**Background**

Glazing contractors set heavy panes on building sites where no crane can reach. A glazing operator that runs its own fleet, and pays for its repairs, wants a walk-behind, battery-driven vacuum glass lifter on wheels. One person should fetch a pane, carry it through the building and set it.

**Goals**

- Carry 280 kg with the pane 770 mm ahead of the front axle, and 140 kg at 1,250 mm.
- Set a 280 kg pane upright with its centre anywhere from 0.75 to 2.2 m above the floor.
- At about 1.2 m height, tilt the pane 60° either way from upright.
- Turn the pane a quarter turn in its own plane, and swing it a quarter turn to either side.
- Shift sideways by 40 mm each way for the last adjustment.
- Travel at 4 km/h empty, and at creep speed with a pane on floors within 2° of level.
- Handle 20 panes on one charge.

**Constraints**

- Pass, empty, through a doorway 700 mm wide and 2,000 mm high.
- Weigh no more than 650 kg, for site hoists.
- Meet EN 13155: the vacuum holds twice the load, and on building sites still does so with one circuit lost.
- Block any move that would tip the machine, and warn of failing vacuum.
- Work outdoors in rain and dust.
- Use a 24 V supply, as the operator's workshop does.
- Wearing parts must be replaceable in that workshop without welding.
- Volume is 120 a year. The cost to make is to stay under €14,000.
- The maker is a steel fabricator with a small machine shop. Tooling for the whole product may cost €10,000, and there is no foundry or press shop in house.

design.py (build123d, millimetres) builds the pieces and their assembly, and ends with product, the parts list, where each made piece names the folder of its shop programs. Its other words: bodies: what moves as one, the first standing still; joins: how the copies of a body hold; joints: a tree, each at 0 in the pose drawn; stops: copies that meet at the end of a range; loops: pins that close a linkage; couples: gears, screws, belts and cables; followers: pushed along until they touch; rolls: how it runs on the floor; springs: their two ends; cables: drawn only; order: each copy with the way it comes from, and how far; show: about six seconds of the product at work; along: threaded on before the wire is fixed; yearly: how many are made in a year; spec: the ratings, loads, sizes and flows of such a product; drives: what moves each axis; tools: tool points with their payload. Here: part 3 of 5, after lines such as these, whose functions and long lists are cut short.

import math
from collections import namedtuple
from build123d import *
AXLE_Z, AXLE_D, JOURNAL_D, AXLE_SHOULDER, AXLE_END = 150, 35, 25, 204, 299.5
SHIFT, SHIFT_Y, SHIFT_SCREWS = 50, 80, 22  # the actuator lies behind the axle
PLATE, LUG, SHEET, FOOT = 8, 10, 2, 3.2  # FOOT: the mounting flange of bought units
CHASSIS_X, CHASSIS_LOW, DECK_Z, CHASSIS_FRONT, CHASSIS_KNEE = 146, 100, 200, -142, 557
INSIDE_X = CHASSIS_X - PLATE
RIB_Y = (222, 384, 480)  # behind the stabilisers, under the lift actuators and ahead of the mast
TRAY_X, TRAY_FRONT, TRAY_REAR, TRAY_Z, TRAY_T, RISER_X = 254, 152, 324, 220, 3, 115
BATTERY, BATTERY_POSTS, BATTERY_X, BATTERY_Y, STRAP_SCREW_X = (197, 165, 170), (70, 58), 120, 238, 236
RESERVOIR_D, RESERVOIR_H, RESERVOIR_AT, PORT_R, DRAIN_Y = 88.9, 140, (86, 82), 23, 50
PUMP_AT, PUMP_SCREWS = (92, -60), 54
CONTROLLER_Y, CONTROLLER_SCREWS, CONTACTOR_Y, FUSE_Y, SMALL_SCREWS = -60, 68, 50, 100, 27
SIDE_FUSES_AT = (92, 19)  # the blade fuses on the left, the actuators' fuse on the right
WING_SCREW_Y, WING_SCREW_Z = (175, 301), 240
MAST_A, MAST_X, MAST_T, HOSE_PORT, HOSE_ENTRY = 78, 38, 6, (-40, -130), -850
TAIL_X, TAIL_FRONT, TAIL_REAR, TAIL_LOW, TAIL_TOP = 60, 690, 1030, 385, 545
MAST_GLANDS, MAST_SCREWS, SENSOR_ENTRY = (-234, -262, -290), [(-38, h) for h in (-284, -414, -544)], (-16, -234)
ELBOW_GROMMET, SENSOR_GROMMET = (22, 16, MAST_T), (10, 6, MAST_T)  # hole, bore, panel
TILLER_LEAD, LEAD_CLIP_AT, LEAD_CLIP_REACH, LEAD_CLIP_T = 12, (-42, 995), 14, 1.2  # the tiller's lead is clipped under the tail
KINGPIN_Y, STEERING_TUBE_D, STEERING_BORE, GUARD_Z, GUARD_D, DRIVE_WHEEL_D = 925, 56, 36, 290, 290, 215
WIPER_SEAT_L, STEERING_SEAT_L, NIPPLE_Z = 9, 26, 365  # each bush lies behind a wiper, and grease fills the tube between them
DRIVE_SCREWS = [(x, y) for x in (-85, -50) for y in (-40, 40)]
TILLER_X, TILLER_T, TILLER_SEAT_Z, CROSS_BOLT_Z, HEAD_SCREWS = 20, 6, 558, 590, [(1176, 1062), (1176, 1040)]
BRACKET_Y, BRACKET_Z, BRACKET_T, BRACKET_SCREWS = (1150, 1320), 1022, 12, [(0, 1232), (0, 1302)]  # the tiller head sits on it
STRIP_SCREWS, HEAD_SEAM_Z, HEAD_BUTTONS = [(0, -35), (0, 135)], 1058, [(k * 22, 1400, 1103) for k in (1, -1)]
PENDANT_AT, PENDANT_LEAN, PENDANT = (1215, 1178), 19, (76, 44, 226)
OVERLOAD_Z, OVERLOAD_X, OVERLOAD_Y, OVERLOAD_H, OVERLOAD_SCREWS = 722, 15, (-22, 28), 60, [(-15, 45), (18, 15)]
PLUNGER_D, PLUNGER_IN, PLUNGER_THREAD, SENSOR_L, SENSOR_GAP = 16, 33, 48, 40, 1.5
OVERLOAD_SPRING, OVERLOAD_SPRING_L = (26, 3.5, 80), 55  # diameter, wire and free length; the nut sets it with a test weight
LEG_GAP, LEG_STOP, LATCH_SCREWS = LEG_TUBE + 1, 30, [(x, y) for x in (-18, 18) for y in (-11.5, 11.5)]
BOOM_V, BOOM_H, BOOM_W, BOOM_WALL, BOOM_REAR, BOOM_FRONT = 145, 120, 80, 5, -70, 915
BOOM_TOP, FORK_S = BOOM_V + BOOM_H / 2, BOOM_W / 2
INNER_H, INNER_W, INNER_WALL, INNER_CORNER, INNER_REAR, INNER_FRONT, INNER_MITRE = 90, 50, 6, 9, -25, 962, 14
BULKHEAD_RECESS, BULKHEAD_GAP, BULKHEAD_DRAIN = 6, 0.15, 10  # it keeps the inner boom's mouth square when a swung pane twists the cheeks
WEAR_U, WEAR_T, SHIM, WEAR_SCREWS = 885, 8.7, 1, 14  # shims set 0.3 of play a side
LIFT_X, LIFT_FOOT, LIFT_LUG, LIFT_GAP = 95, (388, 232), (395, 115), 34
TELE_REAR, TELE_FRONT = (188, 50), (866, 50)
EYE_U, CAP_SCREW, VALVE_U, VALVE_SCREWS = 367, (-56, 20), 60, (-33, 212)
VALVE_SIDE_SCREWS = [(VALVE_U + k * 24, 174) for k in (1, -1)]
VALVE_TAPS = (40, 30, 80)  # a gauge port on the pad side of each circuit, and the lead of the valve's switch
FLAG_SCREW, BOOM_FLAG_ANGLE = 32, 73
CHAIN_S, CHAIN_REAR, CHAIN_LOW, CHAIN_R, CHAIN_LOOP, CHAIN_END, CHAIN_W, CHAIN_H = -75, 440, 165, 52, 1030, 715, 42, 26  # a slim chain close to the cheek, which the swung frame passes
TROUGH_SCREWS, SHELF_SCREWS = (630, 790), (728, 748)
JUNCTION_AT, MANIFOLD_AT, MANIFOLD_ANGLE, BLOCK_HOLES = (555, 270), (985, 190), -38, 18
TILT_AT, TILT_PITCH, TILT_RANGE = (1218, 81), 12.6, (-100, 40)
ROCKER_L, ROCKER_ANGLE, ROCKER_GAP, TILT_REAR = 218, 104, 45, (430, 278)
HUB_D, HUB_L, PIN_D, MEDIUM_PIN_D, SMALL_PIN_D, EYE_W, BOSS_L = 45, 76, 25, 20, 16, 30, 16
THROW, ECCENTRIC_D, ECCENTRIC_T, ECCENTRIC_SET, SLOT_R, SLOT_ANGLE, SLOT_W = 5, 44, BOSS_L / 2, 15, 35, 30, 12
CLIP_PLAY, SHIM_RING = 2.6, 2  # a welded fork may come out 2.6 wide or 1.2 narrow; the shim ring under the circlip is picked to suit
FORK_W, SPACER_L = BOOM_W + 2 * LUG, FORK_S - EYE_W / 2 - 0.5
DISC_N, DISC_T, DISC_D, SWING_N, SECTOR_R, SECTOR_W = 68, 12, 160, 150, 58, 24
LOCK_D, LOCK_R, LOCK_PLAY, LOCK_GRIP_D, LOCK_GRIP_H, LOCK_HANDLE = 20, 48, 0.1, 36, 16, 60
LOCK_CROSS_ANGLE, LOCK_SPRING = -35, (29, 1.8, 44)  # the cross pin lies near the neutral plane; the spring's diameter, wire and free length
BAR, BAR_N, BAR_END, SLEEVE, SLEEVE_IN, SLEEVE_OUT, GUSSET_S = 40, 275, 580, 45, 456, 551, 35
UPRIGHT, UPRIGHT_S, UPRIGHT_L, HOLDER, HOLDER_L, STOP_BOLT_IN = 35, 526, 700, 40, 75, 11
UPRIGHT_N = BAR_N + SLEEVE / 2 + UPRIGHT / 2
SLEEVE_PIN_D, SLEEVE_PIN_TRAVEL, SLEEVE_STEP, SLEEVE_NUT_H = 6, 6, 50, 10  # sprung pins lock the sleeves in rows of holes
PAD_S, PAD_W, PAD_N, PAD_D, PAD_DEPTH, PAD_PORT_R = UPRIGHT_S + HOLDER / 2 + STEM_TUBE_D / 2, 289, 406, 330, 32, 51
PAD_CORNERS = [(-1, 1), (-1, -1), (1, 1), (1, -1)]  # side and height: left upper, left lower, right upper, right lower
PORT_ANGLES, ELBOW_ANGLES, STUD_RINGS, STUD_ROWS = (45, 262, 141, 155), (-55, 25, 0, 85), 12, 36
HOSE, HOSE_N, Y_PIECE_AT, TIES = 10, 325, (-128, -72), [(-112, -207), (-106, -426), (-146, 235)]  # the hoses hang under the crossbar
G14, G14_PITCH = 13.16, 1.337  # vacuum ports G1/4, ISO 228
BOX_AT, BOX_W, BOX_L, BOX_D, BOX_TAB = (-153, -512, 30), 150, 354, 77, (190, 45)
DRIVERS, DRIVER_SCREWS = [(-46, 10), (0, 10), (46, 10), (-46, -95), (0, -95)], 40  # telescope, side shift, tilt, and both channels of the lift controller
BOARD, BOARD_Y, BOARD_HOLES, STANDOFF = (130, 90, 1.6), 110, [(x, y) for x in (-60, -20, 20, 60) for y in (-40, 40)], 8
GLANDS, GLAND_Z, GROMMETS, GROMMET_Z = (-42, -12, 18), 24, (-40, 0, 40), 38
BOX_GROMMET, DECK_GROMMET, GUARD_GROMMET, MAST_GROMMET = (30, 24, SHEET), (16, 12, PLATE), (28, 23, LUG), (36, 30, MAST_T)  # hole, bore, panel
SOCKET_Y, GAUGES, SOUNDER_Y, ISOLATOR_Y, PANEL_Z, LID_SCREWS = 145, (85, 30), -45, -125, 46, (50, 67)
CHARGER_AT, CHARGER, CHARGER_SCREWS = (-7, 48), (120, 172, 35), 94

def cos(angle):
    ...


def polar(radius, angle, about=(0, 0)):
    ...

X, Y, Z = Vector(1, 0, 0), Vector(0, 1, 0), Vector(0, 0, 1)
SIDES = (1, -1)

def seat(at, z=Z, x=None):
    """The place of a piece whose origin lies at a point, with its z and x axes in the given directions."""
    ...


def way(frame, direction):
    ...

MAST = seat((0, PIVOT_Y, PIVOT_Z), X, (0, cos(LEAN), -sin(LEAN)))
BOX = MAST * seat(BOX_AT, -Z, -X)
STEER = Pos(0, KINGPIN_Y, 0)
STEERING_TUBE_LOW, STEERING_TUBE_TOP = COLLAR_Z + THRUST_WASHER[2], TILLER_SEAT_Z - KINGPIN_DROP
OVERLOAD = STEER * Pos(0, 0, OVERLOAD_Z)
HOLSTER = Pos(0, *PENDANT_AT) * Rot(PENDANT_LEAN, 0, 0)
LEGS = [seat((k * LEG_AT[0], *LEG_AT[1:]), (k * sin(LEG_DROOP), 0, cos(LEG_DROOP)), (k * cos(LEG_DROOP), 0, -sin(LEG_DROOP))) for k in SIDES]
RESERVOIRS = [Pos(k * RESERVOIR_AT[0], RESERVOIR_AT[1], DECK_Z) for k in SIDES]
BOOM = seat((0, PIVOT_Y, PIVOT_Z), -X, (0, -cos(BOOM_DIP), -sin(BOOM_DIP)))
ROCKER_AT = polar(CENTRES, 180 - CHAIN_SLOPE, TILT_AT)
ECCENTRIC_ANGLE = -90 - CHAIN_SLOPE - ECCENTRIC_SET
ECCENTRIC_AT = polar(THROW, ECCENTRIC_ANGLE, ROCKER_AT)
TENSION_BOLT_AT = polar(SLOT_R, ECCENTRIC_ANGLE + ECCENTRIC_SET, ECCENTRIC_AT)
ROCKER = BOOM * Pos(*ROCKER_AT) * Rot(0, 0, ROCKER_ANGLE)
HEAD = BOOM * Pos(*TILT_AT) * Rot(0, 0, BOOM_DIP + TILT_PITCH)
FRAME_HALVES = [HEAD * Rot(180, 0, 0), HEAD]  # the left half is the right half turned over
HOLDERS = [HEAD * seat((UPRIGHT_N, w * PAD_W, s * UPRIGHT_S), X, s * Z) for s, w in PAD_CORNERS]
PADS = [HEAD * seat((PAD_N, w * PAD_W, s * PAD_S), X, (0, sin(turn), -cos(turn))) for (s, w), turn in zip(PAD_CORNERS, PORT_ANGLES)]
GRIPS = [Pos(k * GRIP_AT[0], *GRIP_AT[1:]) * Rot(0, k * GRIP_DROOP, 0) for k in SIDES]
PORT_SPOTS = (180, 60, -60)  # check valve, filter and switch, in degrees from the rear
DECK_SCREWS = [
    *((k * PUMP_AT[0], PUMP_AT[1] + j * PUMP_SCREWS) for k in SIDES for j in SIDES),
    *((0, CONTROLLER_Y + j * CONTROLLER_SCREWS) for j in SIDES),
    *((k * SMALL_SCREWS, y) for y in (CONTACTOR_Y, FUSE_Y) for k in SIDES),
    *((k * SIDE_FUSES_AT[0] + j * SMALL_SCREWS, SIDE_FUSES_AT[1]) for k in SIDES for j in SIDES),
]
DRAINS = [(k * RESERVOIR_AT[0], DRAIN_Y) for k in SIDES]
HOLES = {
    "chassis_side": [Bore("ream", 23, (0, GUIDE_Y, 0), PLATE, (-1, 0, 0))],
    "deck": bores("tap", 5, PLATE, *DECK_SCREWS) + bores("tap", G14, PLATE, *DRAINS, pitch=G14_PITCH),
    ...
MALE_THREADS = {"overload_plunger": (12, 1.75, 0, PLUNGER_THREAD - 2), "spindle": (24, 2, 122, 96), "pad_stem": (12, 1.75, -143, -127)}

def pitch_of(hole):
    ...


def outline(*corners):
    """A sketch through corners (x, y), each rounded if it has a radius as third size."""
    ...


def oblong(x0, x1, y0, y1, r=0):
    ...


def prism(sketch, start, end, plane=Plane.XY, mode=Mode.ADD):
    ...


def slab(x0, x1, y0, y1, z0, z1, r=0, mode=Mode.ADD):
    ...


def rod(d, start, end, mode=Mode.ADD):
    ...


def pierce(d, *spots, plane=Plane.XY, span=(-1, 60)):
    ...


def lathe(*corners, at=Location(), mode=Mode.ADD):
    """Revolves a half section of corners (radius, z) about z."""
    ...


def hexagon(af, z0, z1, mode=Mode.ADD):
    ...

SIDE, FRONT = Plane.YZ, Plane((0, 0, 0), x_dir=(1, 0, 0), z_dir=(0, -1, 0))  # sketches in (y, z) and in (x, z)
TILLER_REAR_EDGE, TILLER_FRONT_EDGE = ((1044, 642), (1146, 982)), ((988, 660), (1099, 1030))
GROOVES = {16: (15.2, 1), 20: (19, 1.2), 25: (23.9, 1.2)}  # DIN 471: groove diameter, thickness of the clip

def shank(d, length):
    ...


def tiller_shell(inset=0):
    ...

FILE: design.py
def make_tiller_head():
    with BuildPart() as head:
        add(tiller_shell())
        add(Solid.make_box(160, 244, 1.5, Plane((-80, 1209, HEAD_SEAM_Z))) - tiller_shell(1), mode=Mode.SUBTRACT)  # seam of its two shells
        slab(-TILLER_X, TILLER_X, 1160, 1210, 1028, 1074)
        pierce(6, *HEAD_SCREWS, plane=SIDE, span=(-TILLER_X, TILLER_X))
        slab(-TILLER_X - 0.3, TILLER_X + 0.3, BRACKET_Y[0], BRACKET_Y[1] + 1, BRACKET_Z - BRACKET_T, BRACKET_Z, mode=Mode.SUBTRACT)  # its seat, with two brass inserts
        pierce(8, *BRACKET_SCREWS, span=(BRACKET_Z, BRACKET_Z + 16))
        for x, y, z in HEAD_BUTTONS:
            slab(x - 16.3, x + 16.3, y - 24.3, y + 24.3, z, z + 8, 6, Mode.SUBTRACT)
        slab(-22, 22, 1245, 1305, 1085, 1106, 5)  # battery gauge
        slab(-16, 16, 1252, 1298, 1104.5, 1106, 2, Mode.SUBTRACT)
        for k in SIDES:  # finger recesses
            prism(outline((1288, 1076, 4), (1318, 1042, 4), (1336, 1050, 4), (1306, 1084, 4)), *sorted((k * 46, k * 60)), SIDE, Mode.SUBTRACT)
        for k, place in zip(SIDES, GRIPS):
            grip = place * Wire([e for e in outline((k * -26, -187), (k * 100, -160, 70), (k * 155, -72, 55), (k * 130, 0, 40), (0, 0)).edges() if k * e.center().X > 0])
            with BuildSketch(Plane(grip @ 0, z_dir=grip % 0)):
                Circle(15)
            sweep(path=grip)
    return head.part


def make_belly_button():
    with BuildPart() as button:
        prism(outline((1455, 1010), (1472, 1014, 10), (1492, 1075, 40), (1486, 1106, 10), (1455, 1106)), -62, 62, SIDE)
        fillet(button.edges().filter_by(lambda e: abs(e.center().X) > 61 and e.center().Y > 1456), 6)
    return button.part


def make_throttle():
    with BuildPart() as throttle:
        prism(outline((-52, 6, 6), (-20, 38, 25), (30, 34, 14), (28, 0), (32, -44, 8), (10, -40, 6), (-22, -22, 18)), -11, 11, SIDE)
        pierce(30.2, (0, 0), plane=SIDE, span=(-11, 11))
    return throttle.part


def make_pendant():
    w, d, h = PENDANT
    with BuildPart() as pendant:
        slab(-w / 2, w / 2, -d / 2, d / 2, 0, h, 7)
        fillet(pendant.edges().group_by(Axis.Z)[-1], 4)
        for x, z in ((k * 17, 105 + 30 * row) for k in SIDES for row in range(4)):  # two buttons an axis
            rod(20, (x, d / 2, z), (x, d / 2 + 4, z))
        for k in SIDES:  # the green and the red vacuum lamp
            rod(8, (k * 17, d / 2, 214), (k * 17, d / 2 + 2, 214))
        lathe((0, 0), (20, 0), (20, 4, 1.5), (8, 4), (8, 2), (0, 2), at=seat((0, -d / 2, 186), -Y))  # holding magnet
        lathe((0, 0), (10, 0), (7, -28), (0, -28))
    return pendant.part


def make_stop_button():
    with BuildPart() as button:
        lathe((0, 0), (11, 0), (11, 12), (20, 12), (20, 24, 7), (0, 24))
    return button.part


def make_port_fitting(d, high, stem=7):
    """A round fitting screwed into a port, with a hose socket to the side."""
    with BuildPart() as fitting:
        hexagon(17, 0, 6)
        lathe((0, high), (d / 2, high, 3), (d / 2, 6), (7, 6), (7, 0), *shank(G14, stem))
        rod(15, (0, 0, high - 9), (d / 2 + 8, 0, high - 9))
        pierce(6, (0, 0), span=(-stem, high - 6))
        rod(6, (0, 0, high - 9), (d / 2 + 8, 0, high - 9), Mode.SUBTRACT)
    return fitting.part


def make_vacuum_switch():
    with BuildPart() as switch:
        hexagon(17, 0, 6)
        lathe((0, 54), (13, 54, 3), (13, 6), (7, 6), (7, 0), *shank(G14, 7))
        pierce(6, (0, 0), span=(-7, 12))
    return switch.part


def make_mast_elbow():
    with BuildPart() as elbow:
        lathe((0, -10), (7.5, -10), (8.3, -8), (8.3, 2.2), (11, 2.2), (11, 6), (8.3, 6), (8.3, 28, 4), (0, 28))  # its leg sits tight in the grommet
        rod(15, (0, 0, 19), (24, 0, 19))
        pierce(8, (0, 0), span=(-10, 22))
        rod(7.5, (0, 0, 19), (24, 0, 19), Mode.SUBTRACT)
    return elbow.part


def make_pad_strainer():
    with BuildPart() as strainer:
        lathe((3, 5), (7.5, 5), (7.5, 0), (G14 / 2, 0), (G14 / 2, -5), (3, -5))
    return strainer.part


def make_vacuum_valve():
    """In the boom's coordinates, from its top face."""
    with BuildPart() as valve:
        slab(VALVE_SCREWS[0] - 8, VALVE_SCREWS[1] + 8, 0, 7.2, -14, 14)
        prism(oblong(0, 42, -28, 28, 5), VALVE_U - 35, VALVE_SCREWS[1] - 10, SIDE)
        prism(oblong(0, 30, -24, 24, 5), VALVE_SCREWS[0] + 10, VALVE_U - 35, SIDE)
        for k in SIDES:
            rod(20, (VALVE_U, 24, k * 28), (VALVE_U, 24, k * 74))
            rod(16, (VALVE_U, 24, k * 65), (VALVE_U, -4, k * 65))
            rod(16, (VALVE_SCREWS[1] - 10, 26, k * 17), (VALVE_SCREWS[1] + 18, 26, k * 17))
        slab(VALVE_U - 34, VALVE_U + 34, 0, FOOT, -FORK_W / 2, -20)  # side bracket
        slab(VALVE_U - 34, VALVE_U + 34, -40, FOOT, -FORK_W / 2 - FOOT, -FORK_W / 2, 3)
        pierce(5.5, *((u, v - BOOM_TOP) for u, v in VALVE_SIDE_SCREWS), span=(-FORK_W / 2 - FOOT, -FORK_W / 2))
        for u in VALVE_TAPS:
            rod(8, (u, 18, 20), (u, 18, 34))
        slab(VALVE_U - 12, VALVE_U + 14, 28, 42, -4.2, 4.2, mode=Mode.SUBTRACT)
        pierce(5.5, *((u, 0) for u in VALVE_SCREWS), plane=FRONT, span=(-8, 0))
    return valve.part


def make_valve_knob():
    with BuildPart() as knob:
        rod(8, (0, 0, 0), (0, 0, 34))
        with Locations((0, 0, 42)):
            Sphere(16)
    return knob.part


def make_y_piece():
    with BuildPart() as fork:
        for y, x0, x1 in ((0, -2, 24), (8, -24, -2), (-8, -24, -2)):
            rod(15, (x0, y, 0), (x1, y, 0))
        slab(-8, 2, -15, 15, -6, 6, 3)
        for y, x0, x1 in ((0, -4, 24), (8, -24, -3), (-8, -24, -3)):
            rod(8, (x0, y, 0), (x1, y, 0), Mode.SUBTRACT)
        rod(6, (-4, -8, 0), (-4, 8, 0), Mode.SUBTRACT)
    return fork.part


def make_hose_block(length, couplings=False):
    """A two-way block with a push-in socket at each end of both passages, or with quick couplings at their outlets."""
    with BuildPart() as block:
        slab(-length / 2, length / 2, -25, 25, 0, 22, 3)
        for k in SIDES:
            rod(16, (-length / 2 - 16, k * 14, 11), (length / 2 + 16, k * 14, 11))
            if couplings:
                lathe((0, 3), (10.5, 3, 1), (10.5, 20, 1), (6, 20), (6, 24), (7.5, 24), (7.5, 38, 1), (0, 38), at=seat((length / 2, k * 14, 11), X))
            rod(8, (-2 * length, k * 14, 11), (2 * length, k * 14, 11), Mode.SUBTRACT)
        pierce(5.5, (BLOCK_HOLES, 0), (-BLOCK_HOLES, 0))
    return block.part


def across(x):
    """The place of a plate drawn in (y, z), from x toward the robot's left."""
    return seat((x, 0, 0), X, Y)


def level(frame, z, t):
    """Two plates of thickness t, from z outward on both sides of a frame's middle: the left one first."""
    return [frame * Pos(0, 0, -z - t), frame * Pos(0, 0, z)]


def edge_strip(edge, inward):
    line = Vector(0, *edge[1]) - Vector(0, *edge[0])
    return seat(Vector(0, *edge[0]) + line / 2, X.cross(line) * inward, X)


def rib_seat(y):
    return seat((0, y + PLATE / 2, CHASSIS_LOW), -Y, X)


def clip_seat(pin, grip, d):
    return pin * Pos(0, 0, -grip - CLIP_PLAY - 0.05 - GROOVES[d][1])


def shim_seat(pin, grip):
    return pin * Pos(0, 0, -grip - SHIM_RING)


def tie_spot(k, j):
    """Where the blue (0) or the black hose (1) passes a cable tie."""
    return HOSE_N - 20 * (k == 1), TIES[k][0] + HOSE * (0.5 - j), TIES[k][1], (0, 0, math.copysign(1, TIES[k][1]))


# Each pin's place, with its grip: the head's underside is the origin
SHORT_PINS = [
    *(seat((k * (LIFT_X + LIFT_GAP / 2 + LUG), *LIFT_FOOT), k * X) for k in SIDES),
    *(BOOM * seat((*LIFT_LUG, -k * (LIFT_X + LIFT_GAP / 2 + LUG)), -k * Z) for k in SIDES),
]
ROCKER_PIN = ROCKER * seat((ROCKER_L, 0, -ROCKER_GAP / 2 - PLATE), -Z)
*LONG_PINS, TILTER_PIN = (BOOM * seat((*at, -FORK_W / 2), -Z) for at in (TELE_REAR, TELE_FRONT, TILT_REAR))
SPACER_SPOTS = [Pos(0, 0, z) for z in (-LUG - SPACER_L, LUG - FORK_W)]
LEG_PINS = [leg * seat((0, 0, -LEG_GAP / 2 - LUG), -Z) for leg in LEGS]
PIVOT_PINS = [BOOM * seat((0, 0, -FORK_W / 2), -Z, (*polar(1, BOOM_FLAG_ANGLE), 0)), HEAD * seat((SWING_N, -FORK_W / 2, 0), -Y, X)]
TILT_PINS = [BOOM * seat((*at, -FORK_W / 2 - proud), -Z) for at, proud in ((TILT_AT, BOSS_L), (ROCKER_AT, ECCENTRIC_T))]
ECCENTRICS = [BOOM * seat((*ECCENTRIC_AT, -k * (FORK_W / 2 + ECCENTRIC_T)), k * Z, (*polar(1, ECCENTRIC_ANGLE), 0)) for k in SIDES]
TENSION_BOLTS = [BOOM * seat((*TENSION_BOLT_AT, -k * (FORK_W / 2 + ECCENTRIC_T)), -k * Z) for k in SIDES]
SMALL_PINS = [(pin, grip) for pins, grip in ((SHORT_PINS, LIFT_GAP + 2 * LUG), ([ROCKER_PIN], ROCKER_GAP + 2 * PLATE), (LONG_PINS, FORK_W), (LEG_PINS, LEG_GAP + 2 * LUG)) for pin in pins]
LARGE_PINS = [*((pin, FORK_W) for pin in PIVOT_PINS), *((pin, FORK_W + BOSS_L) for pin in TILT_PINS)]
AXLE_HOUSINGS = [seat((k * INSIDE_X, 0, AXLE_Z), k * X, Y) for k in SIDES]
STEERING_MOUTHS = [STEER * seat((0, 0, z - k * WIPER_SEAT_L), k * Z) for z, k in ((STEERING_TUBE_LOW, -1), (STEERING_TUBE_TOP, 1))]  # the floors of the wipers' seats
BACK_STRIP = edge_strip(TILLER_REAR_EDGE, 1)
HUBS = [MAST, ROCKER, HEAD, HEAD * seat((SWING_N, 0, 0), Y)]
SWING_LOCK = HUBS[3] * Pos(-LOCK_R, 0, -SECTOR_W)
LOCK_CROSS_PIN = SWING_LOCK * seat((0, 0, LOCK_GRIP_H / 2), (*polar(1, LOCK_CROSS_ANGLE), 0), Z)
WEAR_PADS = [BOOM * seat(Vector(WEAR_U, BOOM_V, 0) + out * (reach - BOOM_WALL), -out, X) for out, reach in ((Y, BOOM_H / 2), (-Y, BOOM_H / 2), (-Z, FORK_S), (Z, FORK_S))]
BLOCK = BOOM * seat((INNER_REAR - LUG, BOOM_V, 0), -X, Y)
BULKHEAD = BOOM * Pos(INNER_FRONT - (BULKHEAD_RECESS + LUG / 2) / cos(INNER_MITRE), BOOM_V) * Rot(0, 0, INNER_MITRE) * seat((-LUG / 2, 0, 0), X)
BAR_CLAMPS = [half * seat((BAR_N, SLEEVE / 2, SLEEVE_IN + 20), Y, -Z) for half in FRAME_HALVES]
HOLDER_CLAMPS = [holder * seat((-HOLDER / 2, 0, 0), -X, Z) for holder in HOLDERS]
SLEEVE_PINS = [clamp * Pos(0, 0, SLEEVE_NUT_H) for clamp in BAR_CLAMPS + HOLDER_CLAMPS]
BAR_BOLTS = [half * seat((BAR_N, BAR / 2, BAR_END - STOP_BOLT_IN), Y) for half in FRAME_HALVES]
UPRIGHT_BOLTS = [HEAD * seat((UPRIGHT_N, w * (UPRIGHT_L / 2 - STOP_BOLT_IN), s * (UPRIGHT_S - UPRIGHT / 2)), -s * Z) for s, w in PAD_CORNERS]
HOOD = BOX * seat((*CHARGER_AT, 0), -Z, -X)
DRIVER_POSTS = [BOX * Pos(x, y + k * DRIVER_SCREWS, 0) for x, y in DRIVERS for k in SIDES]
LID_SEATS = [BOX * seat((k * LID_SCREWS[0], j * BOX_L / 2, LID_SCREWS[1]), j * Y) for k in SIDES for j in SIDES]
STRAP_SEATS = [Pos(k * STRAP_SCREW_X, BATTERY_Y, TRAY_Z + TRAY_T) for k in SIDES]
COVER_SEATS = [seat((k * TRAY_X, y, WING_SCREW_Z), k * X) for k in SIDES for y in WING_SCREW_Y]
BOARD_POSTS = [BOX * Pos(x, BOARD_Y + y, 0) for x, y in BOARD_HOLES]
GLAND_SEATS = [BOX * seat((x, BOX_L / 2, GLAND_Z), Y) for x in GLANDS]
SOCKET, ISOLATOR, SOUNDER, *GAUGE_SEATS = (BOX * seat((BOX_W / 2, y, PANEL_Z), X) for y in (SOCKET_Y, ISOLATOR_Y, SOUNDER_Y, *GAUGES))
PUMPS = [Pos(k * PUMP_AT[0], PUMP_AT[1], DECK_Z) for k in SIDES]
CONTACTOR, FUSE, BLADE_FUSES, BRANCH_FUSE = (Pos(*at, DECK_Z) * Rot(0, 0, 90) for at in ((0, CONTACTOR_Y), (0, FUSE_Y), *((k * SIDE_FUSES_AT[0], SIDE_FUSES_AT[1]) for k in SIDES)))
PORTS = [[reservoir * Pos(*polar(PORT_R, 90 + k * angle), RESERVOIR_H + PLATE) * Rot(0, 0, 90 + k * turn) for k, reservoir in zip(SIDES, RESERVOIRS)] for angle, turn in zip(PORT_SPOTS, (180, 78, 25))]
SPRING_SEAT, SENSOR = OVERLOAD * Pos(0, 0, -OVERLOAD_SPRING_L), OVERLOAD * Pos(0, 0, PLUNGER_IN + SENSOR_GAP)
SENSOR_WAY = MAST * seat((MAST_A, *SENSOR_ENTRY[::-1]), X)
MAST_GLAND_SEATS = [MAST * seat((-MAST_A, h, 0), -X) for h in MAST_GLANDS]
LEAD_CLIP = seat((*LEAD_CLIP_AT, TAIL_LOW), -Z, X)
DRAIN_SEATS = [seat((*spot, DECK_Z - PLATE), -Z) for spot in DRAINS]
MAST_ELBOWS = [MAST * seat((*HOSE_PORT, k * MAST_X), k * Z, (-k, -0.3, 0)) for k in SIDES]
PAD_ELBOWS = [pad * seat((PAD_PORT_R, 0, 0), -Z, (*polar(1, socket - port), 0)) for pad, socket, port in zip(PADS, ELBOW_ANGLES, PORT_ANGLES)]
Y_PIECES = [HEAD * seat((HOSE_N, Y_PIECE_AT[0] + 8 * k, Y_PIECE_AT[1]), Y, (0, 0, -1)) for k in SIDES]
CONTROLLER = Pos(0, CONTROLLER_Y, DECK_Z)
PLUG = HOOD * seat((0, -68, SHEET + CHARGER[2] + 26), Y)


# What each piece is

BLUE, RED, ZINC, BLACK = "#14289b paint", "#d92d20 paint", "zinc steel", "black plastic"
S355, S235, COMPOSITE = "structural steel S355", "mild steel S235", "mild steel strip with sintered bronze and PTFE lining"


def thread(male, d, pitch, start, end):
    return {"male": male, "d": d, "pitch": pitch, "from": list(start), "to": list(end)}


def made(material, finish, *names, folder=None):
    pieces = {}
    for name in names:
        home = folder or name.lower().replace(" ", "_")
        threads = [thread(False, h.d, pitch_of(h), h.at, Vector(h.at) + Vector(h.along) * h.depth) for h in HOLES.get(home, ()) if h.kind == "tap"]
        threads += [thread(True, d, pitch, (0, 0, a), (0, 0, b)) for d, pitch, a, b in [MALE_THREADS[home]]] if home in MALE_THREADS else []
        pieces[name] = {"folder": home, "material": material, "finish": finish, **({"threads": threads} if threads else {})}
    return pieces


def standard(size, *names):
    return {name: {"bought": size} for name in names}


def unit(sold_as, *parts, **more):
    """A bought unit; each part is name, material, finish, grams and its threads."""
    return {name: {"bought": sold_as, "material": material, "finish": finish, "grams": grams, **({"threads": list(threads)} if threads else {}), **more} for name, material, finish, grams, *threads in parts}


def grommet_unit(name, grams, hole, bore, panel, finish="black rubber"):
    return unit(f"rubber grommet for a {hole} mm hole, {hole} x {bore}, {panel} mm panel", (name, "rubber EPDM", finish, grams))


def stud(d, pitch, length):
    return thread(True, d, pitch, (0, 0, 0), (0, 0, -length))


def nut_thread(d, pitch, high):
    return thread(False, d, pitch, (0, 0, 0), (0, 0, high))


PIECES = {
    **made(S355, BLUE, "Deck", "Chassis side", "Chassis rib", "Lift foot lug", "Mast side", "Right mast side", "Mast front", "Mast back", "Overload lug", "Overload block", "Tail top", "Tail bottom", "Tail side", "Tail end", "Steering tube", "Steering stop", "Tiller block", "Tiller plate", "Outer boom", "Narrow doubler", "Wide doubler", "Boom side", "Lift bridge", "Lift lug", "Lifting eye", "Tow ring"),
    **made(S355, BLUE, "Upper stabiliser lug", folder="upper_leg_lug"),
    **made(S355, BLUE, "Lower stabiliser lug", folder="lower_leg_lug"),
    **made(S235, BLUE, "Tray riser", "Battery tray", "Battery spacer", "Reservoir tube", "Reservoir cap", "Cover", "Cover back", "Nose side", "Pendant holder", "Pendant rest", "Charger hood", "Boom cap"),

    **made(S235, RED, "Nose bar", "Left mudguard", "Right mudguard", "Inner counterweight", "Outer counterweight", "Chain shelf"),
    **made(S355, RED, "Stabiliser root", "Stabiliser arm", "Stabiliser end", "Kingpin", "Guard disc", "Steering dog", "Inner boom", "Inner boom end", "Inner boom bulkhead", "Cheek packer", "Cheek", "Tilt pin boss", "Chain eccentric", "Tiller back strip", "Tiller bracket"),
    **made(S355, "steel", "Weight peg"),
    **made(S355, BLUE, "Tiller front strip", folder="tiller_strip"),
    **made(S355, BLUE, "Mast hub"),
    **made(S355, ZINC, "Tilt hub", "Swing hub", folder="pivot_hub"),
    **made(S355, ZINC, "Rocker hub", "Axle bush housing", "Overload plunger"),
    **made(S355, BLUE, "Stabiliser stop", folder="stop_block"),
    **made(S355, ZINC, "Swing stop", folder="head_stop"),
    **made(S355, ZINC, "Rotation stop"),
    **made(S355, ZINC, "Pivot pin", "Pin flag", "Rocker plate", "Tilt lug", "Tilt disc", "Swing sector", "Upper fork plate", "Lower fork plate", "Fork front", "Spindle", "Frame hub", "Index disc", "Gusset", "Crossbar half", "Crossbar sleeve", "Upright", "Holder sleeve", "Stem tube"),
    **made(S235, ZINC, "Battery strap"),
    **made(S235, BLUE, "Eye spacer"),
    **made(S235, RED, "Rod eye spacer", folder="eye_spacer"),
    **made(S235, RED, "Tilt eye spacer"),
    **made(S355, "black paint", "Axle end plate"),
    **made(S235, "blackened steel", "Weight collar", "Swing lock grip"),
    **made(S235, "#b9c2cf paint", "Control box", "Control box top", "Control box bottom", "Control box lid"),
    **made("alloy steel 42CrMo4", ZINC, "Short pin", "Long pin", "Tilt actuator pin", "Tilt pin", "Swing lock pin", "Pad stem"),
    **made("alloy steel 42CrMo4", ZINC, "Stabiliser pin", "Rocker pin", folder="stabiliser_pin"),
    **made("alloy steel 42CrMo4", "chrome", "Axle", "Guide bar"),
    **made("stainless steel 304", "stainless steel", "Pad spring", "Swing lock spring", "Overload spring", "Wear pad shim"),
    **made("acetal (POM)", "white plastic", "Stabiliser roller", "Wear pad", "Slide block"),
    **made("aluminium 6061-T6", "aluminium", "Pad plate"),
    **made("rubber EPDM", "#73777c rubber", "Suction pad"),
    **made("FR4", "green", "Interlock board"),
    **standard("ISO7380 M3x5", "Board screw"),
    **standard("ISO7380 M4x8", "Lid screw", "Lead clip screw"),
    **standard("ISO7380 M5x8", "Boom cap screw", "Trough screw", "Mast screw", "Tiller strip screw"),
    **standard("ISO7380 M5x10", "Cable chain screw", "Deck screw, thread lock", "Latch screw, thread lock"),
    **standard("ISO7380 M5x12", "Valve screw"),
    **standard("ISO7380 M6x8", "Control box screw"),
    **standard("ISO7380 M6x10", "Cover screw", "Strap screw, thread lock"),
    **standard("ISO7380 M6x12", "Rotation bolt screw, thread lock"),
    **standard("ISO7380 M6x16", "Axle bush screw", "Shift actuator screw", "Wear pad screw, thread lock"),
    **standard("ISO7380 M6x20", "Tiller head screw"),
    **standard("ISO7380 M8x20", "End plate screw, thread lock"),
    **standard("ISO7380 M8x25", "Tiller bracket screw, thread lock"),
    **standard("ISO4762 M5x30", "Hose block screw"),
    **standard("ISO4762 M6x40", "Overload switch screw"),
    **standard("ISO4762 M6x45", "Upright stop bolt"),
    **standard("ISO4762 M6x50", "Crossbar stop bolt"),
    **standard("ISO4762 M8x25", "Pad screw, thread lock"),
    **standard("ISO4762 M8x20", "Slide block screw, thread lock"),
    **standard("ISO4762 M8x60", "Grip screw, thread lock"),
    **standard("ISO4762 M10x25", "Drive screw, thread lock"),
    **standard("ISO4762 M10x65", "Tiller bolt"),
    **standard("ISO4017 M8x16", "Flag bolt, thread lock"),
    **standard("ISO4017 M10x20", "Wheel bolt, thread lock", "Tension bolt, thread lock"),
    **standard("ISO4026 M8x10", "Collar screw"),
    **standard("ISO10511 M3", "Driver nut"),
    **standard("ISO10511 M4", "Charger nut"),
    **standard("ISO7040 M6", "Stop nut"),
    **standard("ISO7040 M10", "Tiller nut"),
    **standard("ISO7040 M12", "Stem nut", "Plunger nut"),
    **standard("ISO7089 M8", "Slide block washer"),
    **standard("ISO7089 M10", "Tension washer"),
    **standard("ISO7089 M12", "Stem washer", "Plunger washer"),
    **standard("STANDOFF M3x8", "Board standoff"),
    **standard("STUD M3x10", "Driver stud"),
    **standard("STUD M4x15", "Charger stud"),
    **standard("CLINCH M4", "Lid nut"),
    **standard("CLINCH M6", "Strap nut", "Cover nut"),
    **standard("INSERT M6x6", "Wear pad insert"),
    **unit("sealing ring DIN 7603 A, 8 x 12 x 1, aluminium", ("Pad sealing ring", "aluminium", "aluminium", 0.2)),
    **unit("flat sealing ring DIN 7603 14 x 18 x 1.5, copper", ("Drain ring", "copper", "copper", 1.3)),
    **unit("screw plug DIN908 G1/4, steel, hexagon socket 6", ("Drain plug", "steel", ZINC, 16, stud(G14, G14_PITCH, 12))),
    **unit("rod wiper 35 x 45 x 7, polyurethane in a steel case", *((name, "polyurethane rubber", "black rubber", 12) for name in ("Axle wiper", "Steering wiper"))),
    **unit("grease nipple DIN 71412 A, M6x1", ("Grease nipple", "steel", ZINC, 3, stud(6, 1, 5.5))),
    **unit("nylon P-clip 12 mm, 10 wide, M4, black", ("Lead clip", "PA6", BLACK, 1)),
    **unit("shim ring 16 x 22 x 2, steel, DIN 988", ("Small shim ring", "steel", ZINC, 2.8)),
    **unit("shim ring 20 x 28 x 2, steel, DIN 988", ("Medium shim ring", "steel", ZINC, 4.7)),
    **unit("shim ring 25 x 35 x 2, steel, DIN 988", ("Large shim ring", "steel", ZINC, 7.4)),
    **unit("large washer ISO 7093 M10", ("Wheel washer", "steel", ZINC, 12)),
    **unit("thick washer DIN 7989 M24, 26 x 44 x 8", ("Spindle washer", "steel", ZINC, 62)),
    **unit("castle nut DIN 937 M24x2", ("Castle nut", "steel", ZINC, 85, nut_thread(24, 2, 15))),
    **unit("spring pin ISO 8752 5 x 32", *((name, "spring steel", "blackened steel", 3) for name in ("Castle nut pin", "Swing lock cross pin"))),
    **unit("weld nut DIN 929 M12x1.5, unplated", ("Weld nut", "mild steel", "steel", 16, nut_thread(12, 1.5, SLEEVE_NUT_H))),
    **unit("shoulder screw ISO 7379 16 x 20, M12", ("Roller screw, thread lock", "steel", "stainless steel", 80, stud(12, 1.75, 18))),
    **unit("shaft circlip DIN 471 16 x 1, groove 15.2 x 1.1", ("Small circlip", "spring steel", "blackened spring steel", 0.8), flexible=True),
    **unit("shaft circlip DIN 471 20 x 1.2, groove 19 x 1.3", ("Medium circlip", "spring steel", "blackened spring steel", 1.3), flexible=True),
    **unit("shaft circlip DIN 471 25 x 1.2, groove 23.9 x 1.3", ("Large circlip", "spring steel", "blackened spring steel", 1.9), flexible=True),
    **unit("flanged composite bush 25 x 28 x 21.5, flange 35", ("Pivot bush", COMPOSITE, "tin-plated steel", 24)),
    **unit("flanged composite bush 35 x 39 x 26, flange 47", ("Spindle bush", COMPOSITE, "tin-plated steel", 55)),
    **unit("flanged composite bush 20 x 23 x 11.5, flange 30", ("Guide bush", COMPOSITE, "tin-plated steel", 12)),
    **unit("composite thrust washer 38 x 62 x 1.5", ("Thrust washer", COMPOSITE, "tin-plated steel", 21)),
    **unit("wrapped composite bush 35 x 39 x 15", *((name, COMPOSITE, "tin-plated steel", 27) for name in ("Axle bush", "Steering bush"))),
    **unit("wrapped composite bush 16 x 18 x 15", ("Stem bush", COMPOSITE, "tin-plated steel", 6)),
    **unit("wrapped composite bush 16 x 18 x 25", ("Plunger bush", COMPOSITE, "tin-plated steel", 10)),
    **unit("index plunger M12x1.5, hardened pin 6 mm, travel 6, with knob", ("Sleeve pin housing, thread lock", "steel", ZINC, 21, stud(12, 1.5, SLEEVE_NUT_H + 1.5)), ("Sleeve pin", "steel and PA6", BLACK, 20)),
    **unit("spring bolt 10 mm with flat handle", ("Latch housing", "steel", ZINC, 70), ("Latch bolt", "steel", ZINC, 50)),
    **unit("spring bolt 12 mm, hardened, with upright grip", ("Rotation bolt housing", "steel", ZINC, 230), ("Rotation bolt", "steel", "blackened steel", 90)),
    **unit("wheel 4.00-4, 300 x 100, ribbed solid tyre, two sealed ball bearings 6205-2RS, 650 kg at 6 km/h", ("Front tyre", "rubber", "black rubber", 4200), ("Front wheel rim", "steel", "#c9ccd0 paint", 1500), ("Front wheel bearings", "steel", "steel", 420)),
    **unit(
        "geared drive wheel unit 215 x 70, 50 N m at the wheel: dc motor 24 V 600 W 2500 rpm, gearbox 25:1, Hall encoder, spring brake 5 N m",
        ("Drive motor", "aluminium and steel", "aluminium", 15000, *(thread(False, 10, 1.5, (*spot, GUARD_Z - DRIVE_WHEEL_D / 2), (*spot, GUARD_Z - DRIVE_WHEEL_D / 2 - 16)) for spot in DRIVE_SCREWS)),
        ("Drive brake", "steel", "dark grey paint", 1500),
        ("Drive wheel", "polyurethane on iron", "#7d3029 rubber", 4500),
    ),
    **unit("electric linear actuator 24 V 13 A, 12000 N, 7 mm/s, stroke 500, self-locking, end switches, Hall encoder", ("Lift actuator motor", "steel and aluminium", "black paint", 3200), ("Lift actuator tube", "aluminium", "aluminium", 2600), ("Lift actuator rod", "stainless steel", "chrome", 1700)),
    **unit("electric linear actuator 24 V 9 A, 7000 N, 7.4 mm/s, stroke 500, ball screw geared 40:1 with brake, end switches, Hall encoder", ("Telescope actuator", "steel", "black paint", 5000), ("Telescope actuator rod", "stainless steel", "dark grey steel", 1500)),
    **unit("electric linear actuator 24 V 15 A, 15000 N, 6 mm/s, stroke 320, self-locking, end switches, Hall encoder", ("Tilt actuator", "aluminium", "#b4b7ba paint", 5200), ("Tilt actuator rod", "stainless steel", "chrome", 1100)),
    **unit(
        "electric linear actuator 24 V 3 A, 2500 N, 5 mm/s, stroke 100, self-locking, end switches, Hall encoder",
        ("Shift actuator", "aluminium", "aluminium", 1400, *(thread(False, 6, 1, (0, k * SHIFT_SCREWS, 0), (0, k * SHIFT_SCREWS, 12)) for k in SIDES)),
        ("Shift actuator rod", "stainless steel", "chrome", 300, thread(False, 8, 1.25, (0, 0, INSIDE_X + AXLE_SHOULDER), (0, 0, INSIDE_X + AXLE_SHOULDER - 16))),
    ),
    **unit("heavy roller chain ANSI 100H-V, through-hardened pins, 133 kN, 22 pitches, with press-fit connecting link", ("Tilt chain", "steel", "blackened steel", 3050)),
    **unit("weld-on plate sprocket ANSI 100, 15 teeth, bore 45", ("Rocker sprocket", "mild steel", "grey steel", 2300)),
    **unit("weld-on plate sprocket ANSI 100, 10 teeth, bore 45", ("Tilt sprocket", "mild steel", "grey steel", 850)),
    **unit(
        "cable chain 26 x 42, radius 52, with steel end brackets and guide trough",
        ("Cable chain", "PA6", BLACK, 450, *(thread(False, 5, 0.8, (u, CHAIN_LOW + 2 * CHAIN_R + CHAIN_H / 2, 0), (u, CHAIN_LOW + 2 * CHAIN_R + CHAIN_H / 2 - 6, 0)) for u in SHELF_SCREWS)),
        ("Cable chain trough", "steel", "black paint", 550),
    ),
    **unit(
        "tiller head 24 V with butterfly throttle, belly button and battery gauge, seat with brass inserts M8",
        (
            "Tiller head", "PA6-GF30", "#34373b plastic", 1600,
            *(thread(False, 6, 1, (k * TILLER_X, *spot), (k * 2, *spot)) for k in SIDES for spot in HEAD_SCREWS),
            *(thread(False, 8, 1.25, (*spot, BRACKET_Z), (*spot, BRACKET_Z + 16)) for spot in BRACKET_SCREWS),
        ),
        ("Tiller button", "PA6", "#ee4a26 plastic", 8),
        ("Belly button", "PA6", "#ee4a26 plastic", 120),
        ("Throttle", "PA6", "#ee4a26 plastic", 50),
    ),
    **unit(
        "pendant station 24 V, 8 push buttons, 2 lamps and emergency stop button 2 NC",
        ("Pendant", "ABS", BLACK, 520),
        ("Emergency stop button", "PA6", "red plastic", 40),
    ),
    **unit("battery, sealed lead-acid, 12 V 44 Ah", ("Battery", "ABS", "dark grey plastic", 13500)),
    **unit("battery charger 110-230 V to 24 V 8 A, class II, fused on both sides, with lead and site plug", ("Charger", "ABS", "#1e86c8 plastic", 900), ("Charger plug", "PA6", "white plastic", 130)),
    **unit("diaphragm vacuum pump 24 V 2 A, 32 l/min, -0.9 bar", ("Vacuum pump", "aluminium", "dark grey paint", 1300)),
    **unit("traction controller 24 V 70 A, with brake output and inputs for enable and creep speed", ("Traction controller", "aluminium", "aluminium", 500)),
    **unit("contactor 24 V 100 A", ("Main contactor", "PA6-GF30", BLACK, 250)),
    **unit("strip fuse 80 A in its holder", ("Main fuse", "PA6-GF30", BLACK, 60)),
    **unit("strip fuse 40 A in its holder", ("Branch fuse", "PA6-GF30", BLACK, 60)),
    **unit("twin blade fuse holder with two fuses 15 A", ("Blade fuses", "PA6-GF30", BLACK, 50)),
    **unit("reversing dc motor driver 24 V 15 A, 30 A peak, with Hall input and end-switch output", ("Actuator driver", "ABS", BLACK, 90)),
    **unit("synchronising controller for two dc actuators 24 V 15 A, holds their Hall counts within 0.2 mm, stops both on a fault, with a change-over relay that switches at a set count", ("Lift controller", "ABS", BLACK, 190)),
    **unit("flashing sounder 24 V, 90 dB, for a 22 mm hole, IP65", ("Sounder", "PA6", "red plastic", 25, stud(22, 1.5, 12))),
    **unit("battery isolator switch 100 A", ("Isolator", "PA6", "red plastic", 90, stud(22, 1.5, 12))),
    **unit("hex lock nut M22x1.5", ("Isolator nut", "PA6", BLACK, 3, nut_thread(22, 1.5, 4))),
    **unit("keyed circular socket M16, 19 poles, with plug", ("Pendant socket", "PA6", "white plastic", 45, stud(16, 1.5, 12))),
    **unit("cable gland M16x1.5, IP68, clamps 4.5 to 10", ("Cable gland", "PA6", BLACK, 8, stud(16, 1.5, 8))),
    **unit("cable gland M16x1.5, IP68, with a two-hole seal 2 x 4", ("Twin cable gland", "PA6", BLACK, 8, stud(16, 1.5, 8))),
    **unit("cable gland M16x1.5, IP68, with a reducing seal, clamps 2 to 6", ("Mast cable gland", "PA6", BLACK, 8, stud(16, 1.5, 8))),
    **unit("hex lock nut M16x1.5", ("Gland nut", "PA6", BLACK, 2, nut_thread(16, 1.5, 4))),
    **unit("self-adhesive rubber strip 30 x 3, 150 long", ("Battery pad", "rubber EPDM", "black rubber", 16)),
    **unit("self-adhesive EPDM foam strip 10 x 3, 1 m", ("Lid gasket", "EPDM foam", "black foam", 5)),
    **unit("grommet strip for sheet 2, U-section 8 x 5", ("Edge grommet", "rubber EPDM", "black rubber", 9), flexible=True),
    **grommet_unit("Grommet", 4, *BOX_GROMMET),
    **grommet_unit("Deck grommet", 2, *DECK_GROMMET),
    **grommet_unit("Guard grommet", 5, *GUARD_GROMMET),
    **grommet_unit("Mast grommet", 6, *MAST_GROMMET),
    **grommet_unit("Sensor grommet", 1, *SENSOR_GROMMET),
    **grommet_unit("Elbow grommet", 3, *ELBOW_GROMMET, "grey rubber"),
    **unit("back-entry contact vacuum gauge 40, -1 to 0 bar, G1/8, closes beyond -0.73 bar", ("Vacuum gauge", "steel and brass", "black paint", 60, stud(9.73, 0.907, 12))),
    **unit("hex lock nut G1/8", ("Gauge nut", "brass", "nickel", 3, nut_thread(9.73, 0.907, 3.5))),
    **unit("inductive proximity switch M12x1, flush, range 4 mm, two-wire 24 V, NO, IP67", ("Overload switch", "brass", "nickel", 20, thread(True, 12, 1, (0, 0, 0), (0, 0, SENSOR_L - 4)))),
    **unit("hex lock nut M12x1", ("Sensor nut", "brass", "nickel", 4, nut_thread(12, 1, 4))),
    **unit("check valve G1/4, hose 10", ("Check valve", "brass", "nickel", 45, stud(G14, G14_PITCH, 7))),
    **unit("vacuum filter with water trap, G1/4, hose 10", ("Vacuum filter", "PA6", "white plastic", 50, stud(G14, G14_PITCH, 7))),
    **unit("vacuum switch G1/4, 24 V, opens beyond -0.82 bar, closes at -0.77", ("Vacuum switch", "brass", "brass", 70, stud(G14, G14_PITCH, 7))),
    **unit("push-in elbow connector, hose 10", ("Mast elbow", "PBT", BLACK, 14)),
    **unit("push-in elbow G1/4, hose 10", ("Pad elbow", "PA6", BLACK, 22, stud(G14, G14_PITCH, 7))),
    **unit("screw-in strainer G1/4", ("Pad strainer", "brass", "nickel", 6, stud(G14, G14_PITCH, 5))),
    **unit("hand slide valve 2 x 3/2 for vacuum, with detent, safety catch, gauge ports and position switch 1 NO 1 NC", ("Vacuum valve", "aluminium", "aluminium", 1100), ("Valve knob", "PA6", BLACK, 40)),
    **unit("push-in Y-piece, hose 10", ("Hose Y-piece", "PBT", BLACK, 18)),
    **unit("twin hose block, push-in 10", ("Hose junction", "aluminium", "aluminium", 170)),
    **unit("twin quick coupling block, hose 10", ("Hose manifold", "aluminium", "aluminium", 190)),
}

# Order of assembly, with the body that each copy moves with and what it is joined to

BODIES, JOINS = {"chassis": []}, []
U, V = (way(BOOM, axis) for axis in (X, Y))
N, W = (way(HEAD, axis) for axis in (X, Y))
BACK, UP = (way(MAST, axis) for axis in (X, Y))
HANDS = {1: "left", 2: "right"}
CORNERS = {1: "left upper", 2: "left lower", 3: "right upper", 4: "right lower"}


def some(name, *numbers):
    return [f"{name}-{k}" for k in numbers]


def every(name, count):
    return some(name, *range(1, count + 1))


def out(k):
    """Outward on the left (odd numbers) or on the right."""
    return X if k % 2 else -X


def against(direction):
    return -Vector(direction)


def put(body, copies, direction=None, travel=80, to=(), how="weld", **more):
    """One step. A unit's parts are given as a dictionary of copies and their bodies."""
    copies = [copies] if isinstance(copies, str) else copies
    for copy in copies:
        if not copy.startswith("@"):
            BODIES.setdefault(body or copies[copy], []).append(copy)
            JOINS.extend([copy, other, how] for other in to)
    return {"put": list(copies), **({"from": list(Vector(direction).normalized()), "travel": travel} if direction is not None else {}), **more}


def group(name, direction, travel, *steps, joins=()):
    """What is built aside, and the step that brings it in; joins are its welds to what is there."""
    JOINS.extend([*pair, "weld"] for pair in joins)
    return [{"group": name, "steps": list(steps)}, put("", "@" + name, direction, travel)]


def circlipped(body, place, size, k, travel=12):
    """The circlip lies captive in its groove; like the clevis pins themselves, it is free to turn."""
    return [put(body, f"{size} {ring}-{k}", way(place, -Z), travel) for ring in ("shim ring", "circlip")]


def pinned(body, pin, place, size, k, travel=130, clip_travel=12):
    return [put(body, pin, way(place, Z), travel), *circlipped(body, place, size, k, clip_travel)]


def bushed(body, hub, k):
    return [put(body, f"Pivot bush-{2 * k + j + 1}", way(HUBS[k], side * Z), 30, [hub], "press") for j, side in enumerate(SIDES)]


def flagged(body, k):
    place, pin = PIVOT_PINS[k - 1], f"Pivot pin-{k}"
    return [
        *group(f"flag pin {k}", way(place, Z), 130, put(body, pin), put(body, f"Pin flag-{k}", way(place, Z), 20, [pin])),
        put(body, f"Flag bolt, thread lock-{k}", way(place, Z), 30),
        *circlipped(body, place, "Large", k),
    ]


def stabiliser(k):
    body, along, up = f"{HANDS[k]} stabiliser", way(LEGS[k - 1], X), way(LEGS[k - 1], Z)
    return [
        *group(
            body, along, 90,
            put(body, f"Stabiliser root-{k}"),
            put(body, f"Stabiliser arm-{k}", along, 30, [f"Stabiliser root-{k}"]),
            put(body, f"Stabiliser end-{k}", along, 30, [f"Stabiliser arm-{k}"]),
            put(f"{HANDS[k]} roller", f"Stabiliser roller-{k}", along, 40),
            put(body, f"Roller screw, thread lock-{k}", along, 60),
            put(None, {f"Latch housing-{k}": body, f"Latch bolt-{k}": f"{HANDS[k]} latch"}, up, 30),
            put(body, some("Latch screw, thread lock", *range(4 * k - 3, 4 * k + 1)), up, 30),
        ),
        *pinned("chassis", f"Stabiliser pin-{k}", LEG_PINS[k - 1], "Small", 7 + k, 75),
    ]


def upright_steps(k):
    body, outward, up = f"{HANDS[k]} upright", way(FRAME_HALVES[k - 1], Z), way(FRAME_HALVES[k - 1], Y)
    return [
        # the weld nuts here and on the holders are plated with their sleeves
        *group(body, outward, 140, put(body, f"Crossbar sleeve-{k}"), put(body, f"Upright-{k}", N, 40, [f"Crossbar sleeve-{k}"]), put(body, f"Weld nut-{k}", up, 20, [f"Crossbar sleeve-{k}"])),
        put(None, {f"Sleeve pin housing, thread lock-{k}": body, f"Sleeve pin-{k}": f"{body} pin"}, up, 30),
        put("frame", f"Crossbar stop bolt-{k}", up, 60),
        put("frame", f"Stop nut-{k}", against(up), 20),
    ]


def pad_steps(k):
    holder, body, post = f"{CORNERS[k]} holder", f"{CORNERS[k]} pad", f"{HANDS[(k + 1) // 2]} upright"
    outward, end = way(HOLDERS[k - 1], X), Vector(W) * PAD_CORNERS[k - 1][1]
    return [
        *group(
            holder, end, 110,
            put(holder, f"Holder sleeve-{k}"),
            put(holder, f"Stem tube-{k}", outward, 30, [f"Holder sleeve-{k}"]),
            put(holder, f"Weld nut-{k + 2}", against(outward), 20, [f"Holder sleeve-{k}"]),
            *(put(holder, f"Stem bush-{2 * k + j}", side, 25, [f"Stem tube-{k}"], "press") for j, side in ((-1, against(N)), (0, N))),
        ),
        put(None, {f"Sleeve pin housing, thread lock-{k + 2}": holder, f"Sleeve pin-{k + 2}": f"{holder} pin"}, against(outward), 30),
        put(post, f"Upright stop bolt-{k}", against(outward), 60),
        put(post, f"Stop nut-{k + 2}", outward, 20),
        *group(
            body, N, 150,
            put(body, f"Pad plate-{k}"),
            put(body, f"Suction pad-{k}", to=[f"Pad plate-{k}"], how="overmould", in_place="poured"),  # pressed and cured round the plate in its mould
            put(body, f"Pad strainer-{k}", N, 30),
            put(body, f"Pad elbow-{k}", against(N), 20),
            put(body, f"Pad stem-{k}", against(N), 20),
            put(body, f"Pad sealing ring-{k}", N, 50),
            put(body, f"Pad screw, thread lock-{k}", N, 50),
            put(body, f"Pad spring-{k}", against(N), 150),
        ),
        put(body, f"Stem washer-{k}", against(N), 30),
        put(body, f"Stem nut-{k}", against(N), 30),
    ]


def axle_bush_steps(k):
    housing = f"Axle bush housing-{k}"
    return group(
        f"{HANDS[k]} axle bush", -out(k), 40,
        put("chassis", housing),
        put("chassis", f"Axle bush-{k}", out(k), 40, [housing], "press"),
        *(put("chassis", f"Axle wiper-{2 * k + j}", side, 20, [housing], "press") for j, side in ((-1, out(k)), (0, -out(k)))),
    )


def bossed(body, plate, k, carrier, *spacers):
    """A side plate with its spacers welded on, before it is welded to its carrier."""
    steps = (put(body, f"{name}-{k}", -out(k), 30, [f"{plate}-{k}"]) for name in spacers)
    return group(f"{HANDS[k]} {plate.lower()}", out(k), 40, put(body, f"{plate}-{k}"), *steps, joins=[(f"{plate}-{k}", carrier)])


C, B, I = "chassis", "boom", "inner boom"
MAST_SIDES, CHASSIS_SIDES = ["Mast side-1", "Right mast side-1"], every("Chassis side", 2)
ORDER = [
    # MAG-welded chassis, mast and tail
    put(C, "Deck-1"),
    *(put(C, f"Chassis side-{k}", out(k), 60, ["Deck-1"]) for k in HANDS),
    put(C, every("Chassis rib", len(RIB_Y)), -Z, 110, ["Deck-1", *CHASSIS_SIDES]),
    put(C, "Nose bar-1", -Y, 40, CHASSIS_SIDES),
    *(put(C, f"Lift foot lug-{k}", Z, 40, ["Deck-1"]) for k in (1, 3, 2, 4)),
    *(put(C, f"Lower stabiliser lug-{k}", out(k), 40, [f"Chassis side-{k}"]) for k in HANDS),
    *(put(C, f"Stabiliser stop-{k}", out(k), 40, [f"Lower stabiliser lug-{k}"]) for k in HANDS),
    *(put(C, f"Upper stabiliser lug-{k}", out(k), 40, [f"Chassis side-{k}"]) for k in HANDS),
    put(C, every("Reservoir tube", 2), Z, 40, ["Deck-1"]),
    *(put(C, f"Reservoir cap-{k}", Z, 40, [f"Reservoir tube-{k}"]) for k in HANDS),
    put(C, every("Tray riser", 2), Z, 40, ["Deck-1"]),
    *group(
        "battery tray", Z, 60,
        put(C, "Battery tray-1"),
        put(C, every("Strap nut", 2), -Z, 10, ["Battery tray-1"], "press"),
        *(put(C, some("Cover nut", 2 * k - 1, 2 * k), -out(k), 10, ["Battery tray-1"], "press") for k in HANDS),
        joins=[("Battery tray-1", riser) for riser in every("Tray riser", 2)],
    ),
    put(C, "Battery spacer-1", Z, 40, ["Battery tray-1"]),
    *group(
        "mast", Y, 200,
        put(C, "Right mast side-1"),
        put(C, "Mast back-1", X, 40, ["Right mast side-1"]),
        put(C, "Mast front-1", X, 80, ["Right mast side-1", "Mast back-1"]),
        put(C, "Mast side-1", X, 40, ["Mast back-1", "Mast front-1"]),
        put(C, "Mast hub-1", X, 100, MAST_SIDES),
        put(C, "Overload lug-1", Y, 30, ["Mast back-1"]),
        joins=[*((side, "Deck-1") for side in MAST_SIDES), *zip(MAST_SIDES, CHASSIS_SIDES)],
    ),
    put(C, ["Tail bottom-1", "Tail top-1"], Y, 160, MAST_SIDES),
    put(C, "Steering tube-1", -Z, 240, ["Tail bottom-1", "Tail top-1"]),
    *(put(C, f"Tail side-{k}", out(k), 40, ["Tail bottom-1", "Tail top-1"]) for k in HANDS),
    put(C, "Tail end-1", Y, 40, every("Tail side", 2)),
    put(C, "Tow ring-1", Y, 40, ["Tail end-1"]),
    put(C, "Steering stop-1", -Y, 40, ["Steering tube-1"]),
    *(put(C, some("Weight peg", 2 * k - 1, 2 * k), out(k), 40, [f"Tail side-{k}"]) for k in HANDS),
    *bushed(C, "Mast hub-1", 0),
    put(C, "Deck grommet-1", Z, 20, ["Deck-1"], "snap"),
    put(C, "Mast grommet-1", against(BACK), 20, ["Mast front-1"], "snap"),
    put(C, "Sensor grommet-1", BACK, 20, ["Mast back-1"], "snap"),
    *(put(C, f"Elbow grommet-{k}", out(k), 20, [MAST_SIDES[k - 1]], "snap") for k in HANDS),
    put(C, every("Mast cable gland", 3), against(BACK), 30),
    put(C, every("Mast screw", len(MAST_SCREWS)), -X, 20),  # they hold the black hose's clips inside
    *(put(C, every(name, 2), -Z, 30) for name in ("Drain ring", "Drain plug")),
    # Side shift and front wheels
    *(step for k in HANDS for step in axle_bush_steps(k)),
    *(put(C, some("Axle bush screw", 2 * k - 1, 2 * k), out(k), 30) for k in HANDS),
    *(put(C, f"Guide bush-{k}", out(k), 30, [f"Chassis side-{k}"], "press") for k in HANDS),
    put(C, "Shift actuator-1", -Z, 100),
    put("axle", "Shift actuator rod-1", X, 260),
    put(C, every("Shift actuator screw", 2), -X, 30),
    put("axle", "Axle-1", X, 480),
    put("axle", "Guide bar-1", X, 380),
    *(put("axle", f"Axle end plate-{k}", out(k), 110) for k in HANDS),
    put("axle", some("End plate screw, thread lock", 1, 2), X, 30),
    put("axle", "End plate screw, thread lock-3", -X, 30),
    *(put(None, {f"Front wheel bearings-{k}": "axle", f"Front wheel rim-{k}": f"{hand} wheel", f"Front tyre-{k}": f"{hand} wheel"}, out(k), 110) for k, hand in HANDS.items()),
    *(put("axle", f"{name}-{k}", out(k), 50) for name in ("Wheel washer", "Wheel bolt, thread lock") for k in HANDS),
    *(step for k in HANDS for step in stabiliser(k)),
    # Steering
    *(put(C, f"Steering {name}-{k}", way(mouth, Z), 40, ["Steering tube-1"], "press") for name in ("bush", "wiper") for k, mouth in enumerate(STEERING_MOUTHS, 1)),
    put(C, "Grease nipple-1", Y, 20),
    *(put(C, name, -Z, 20) for name in ("Lead clip-1", "Lead clip screw-1")),
    *group(
        "drive unit", -Z, 320,
        put("steering", "Guard disc-1"),
        put("steering", "Kingpin-1", Z, 30, ["Guard disc-1"]),
        put("steering", "Steering dog-1", Z, 30, ["Guard disc-1"]),
        put("steering", "Thrust washer-1", Z, 320, ["Kingpin-1"], "rests"),
        put(None, {"Drive motor-1": "steering", "Drive brake-1": "steering", "Drive wheel-1": "drive wheel"}, -Z, 40),
        put("steering", every("Drive screw, thread lock", 4), Z, 40),
        put("steering", "Guard grommet-1", Z, 20, ["Guard disc-1"], "snap"),
    ),
    *group(
        "tiller", Z, 72,
        put("steering", "Tiller block-1"),
        put("steering", "Tiller plate-2", -X, 30, ["Tiller block-1"]),
        put("steering", ["Tiller back strip-1", "Tiller front strip-1", "Tiller bracket-1", "Pendant holder-1"], X, 90, ["Tiller plate-2"]),
        put("steering", "Tiller plate-1", X, 30, ["Tiller block-1", "Tiller back strip-1", "Tiller front strip-1", "Tiller bracket-1", "Pendant holder-1"]),
        put("steering", "Pendant rest-1", way(HOLSTER, Y), 60, ["Pendant holder-1"]),
    ),
    put("steering", "Tiller bolt-1", X, 80),
    put("steering", "Tiller nut-1", -X, 30),
    *group(
        "overload switch", X, 70,
        put(C, "Overload block-1"),
        put(C, "Plunger bush-1", -Z, 40, ["Overload block-1"], "press"),
        put("overload plunger", "Overload plunger-1", -Z, 50),
        *(put("overload plunger", f"{name}-1", -Z, 110) for name in ("Overload spring", "Plunger washer", "Plunger nut")),
        put(C, "Overload switch-1", Z, 40),
        put(C, "Sensor nut-1", Z, 30),
    ),
    put(C, every("Overload switch screw", len(OVERLOAD_SCREWS)), X, 50),
    put("steering", ["Tiller head-1", "Belly button-1", *every("Throttle", 2), *every("Tiller button", 2)], Y, 170),
    put("steering", every("Tiller bracket screw, thread lock", 2), -Z, 35),
    put("steering", every("Tiller strip screw", 2), way(BACK_STRIP, -Z), 20),  # they hold the lead's clips inside
    *(put("steering", some("Tiller head screw", 2 * k - 1, 2 * k), out(k), 25) for k in HANDS),
    put("steering", ["Pendant-1", "Emergency stop button-1"], way(HOLSTER, Z), 130),
    # Vacuum, supply and controls
    put(C, [*every("Vacuum pump", 2), "Traction controller-1", "Main contactor-1", "Main fuse-1", "Branch fuse-1", "Blade fuses-1"], Z, 170),
    put(C, every("Deck screw, thread lock", len(DECK_SCREWS)), Z, 170),
    *(put(C, every(name, 2), Z, 80) for name in ("Vacuum filter", "Vacuum switch", "Check valve")),
    # each hose is drawn out through its grommet, pushed into its elbow outside the mast, and fed back
    *(put(C, f"Mast elbow-{k}", out(k), 30, [f"Elbow grommet-{k}"], "press") for k in HANDS),
    put(C, every("Battery", 2), Z, 60),
    *group("battery strap", Z, 190, put(C, "Battery strap-1"), put(C, every("Battery pad", 2), -Z, 20, ["Battery strap-1"], "glue")),
    put(C, every("Strap screw, thread lock", 2), Z, 190),
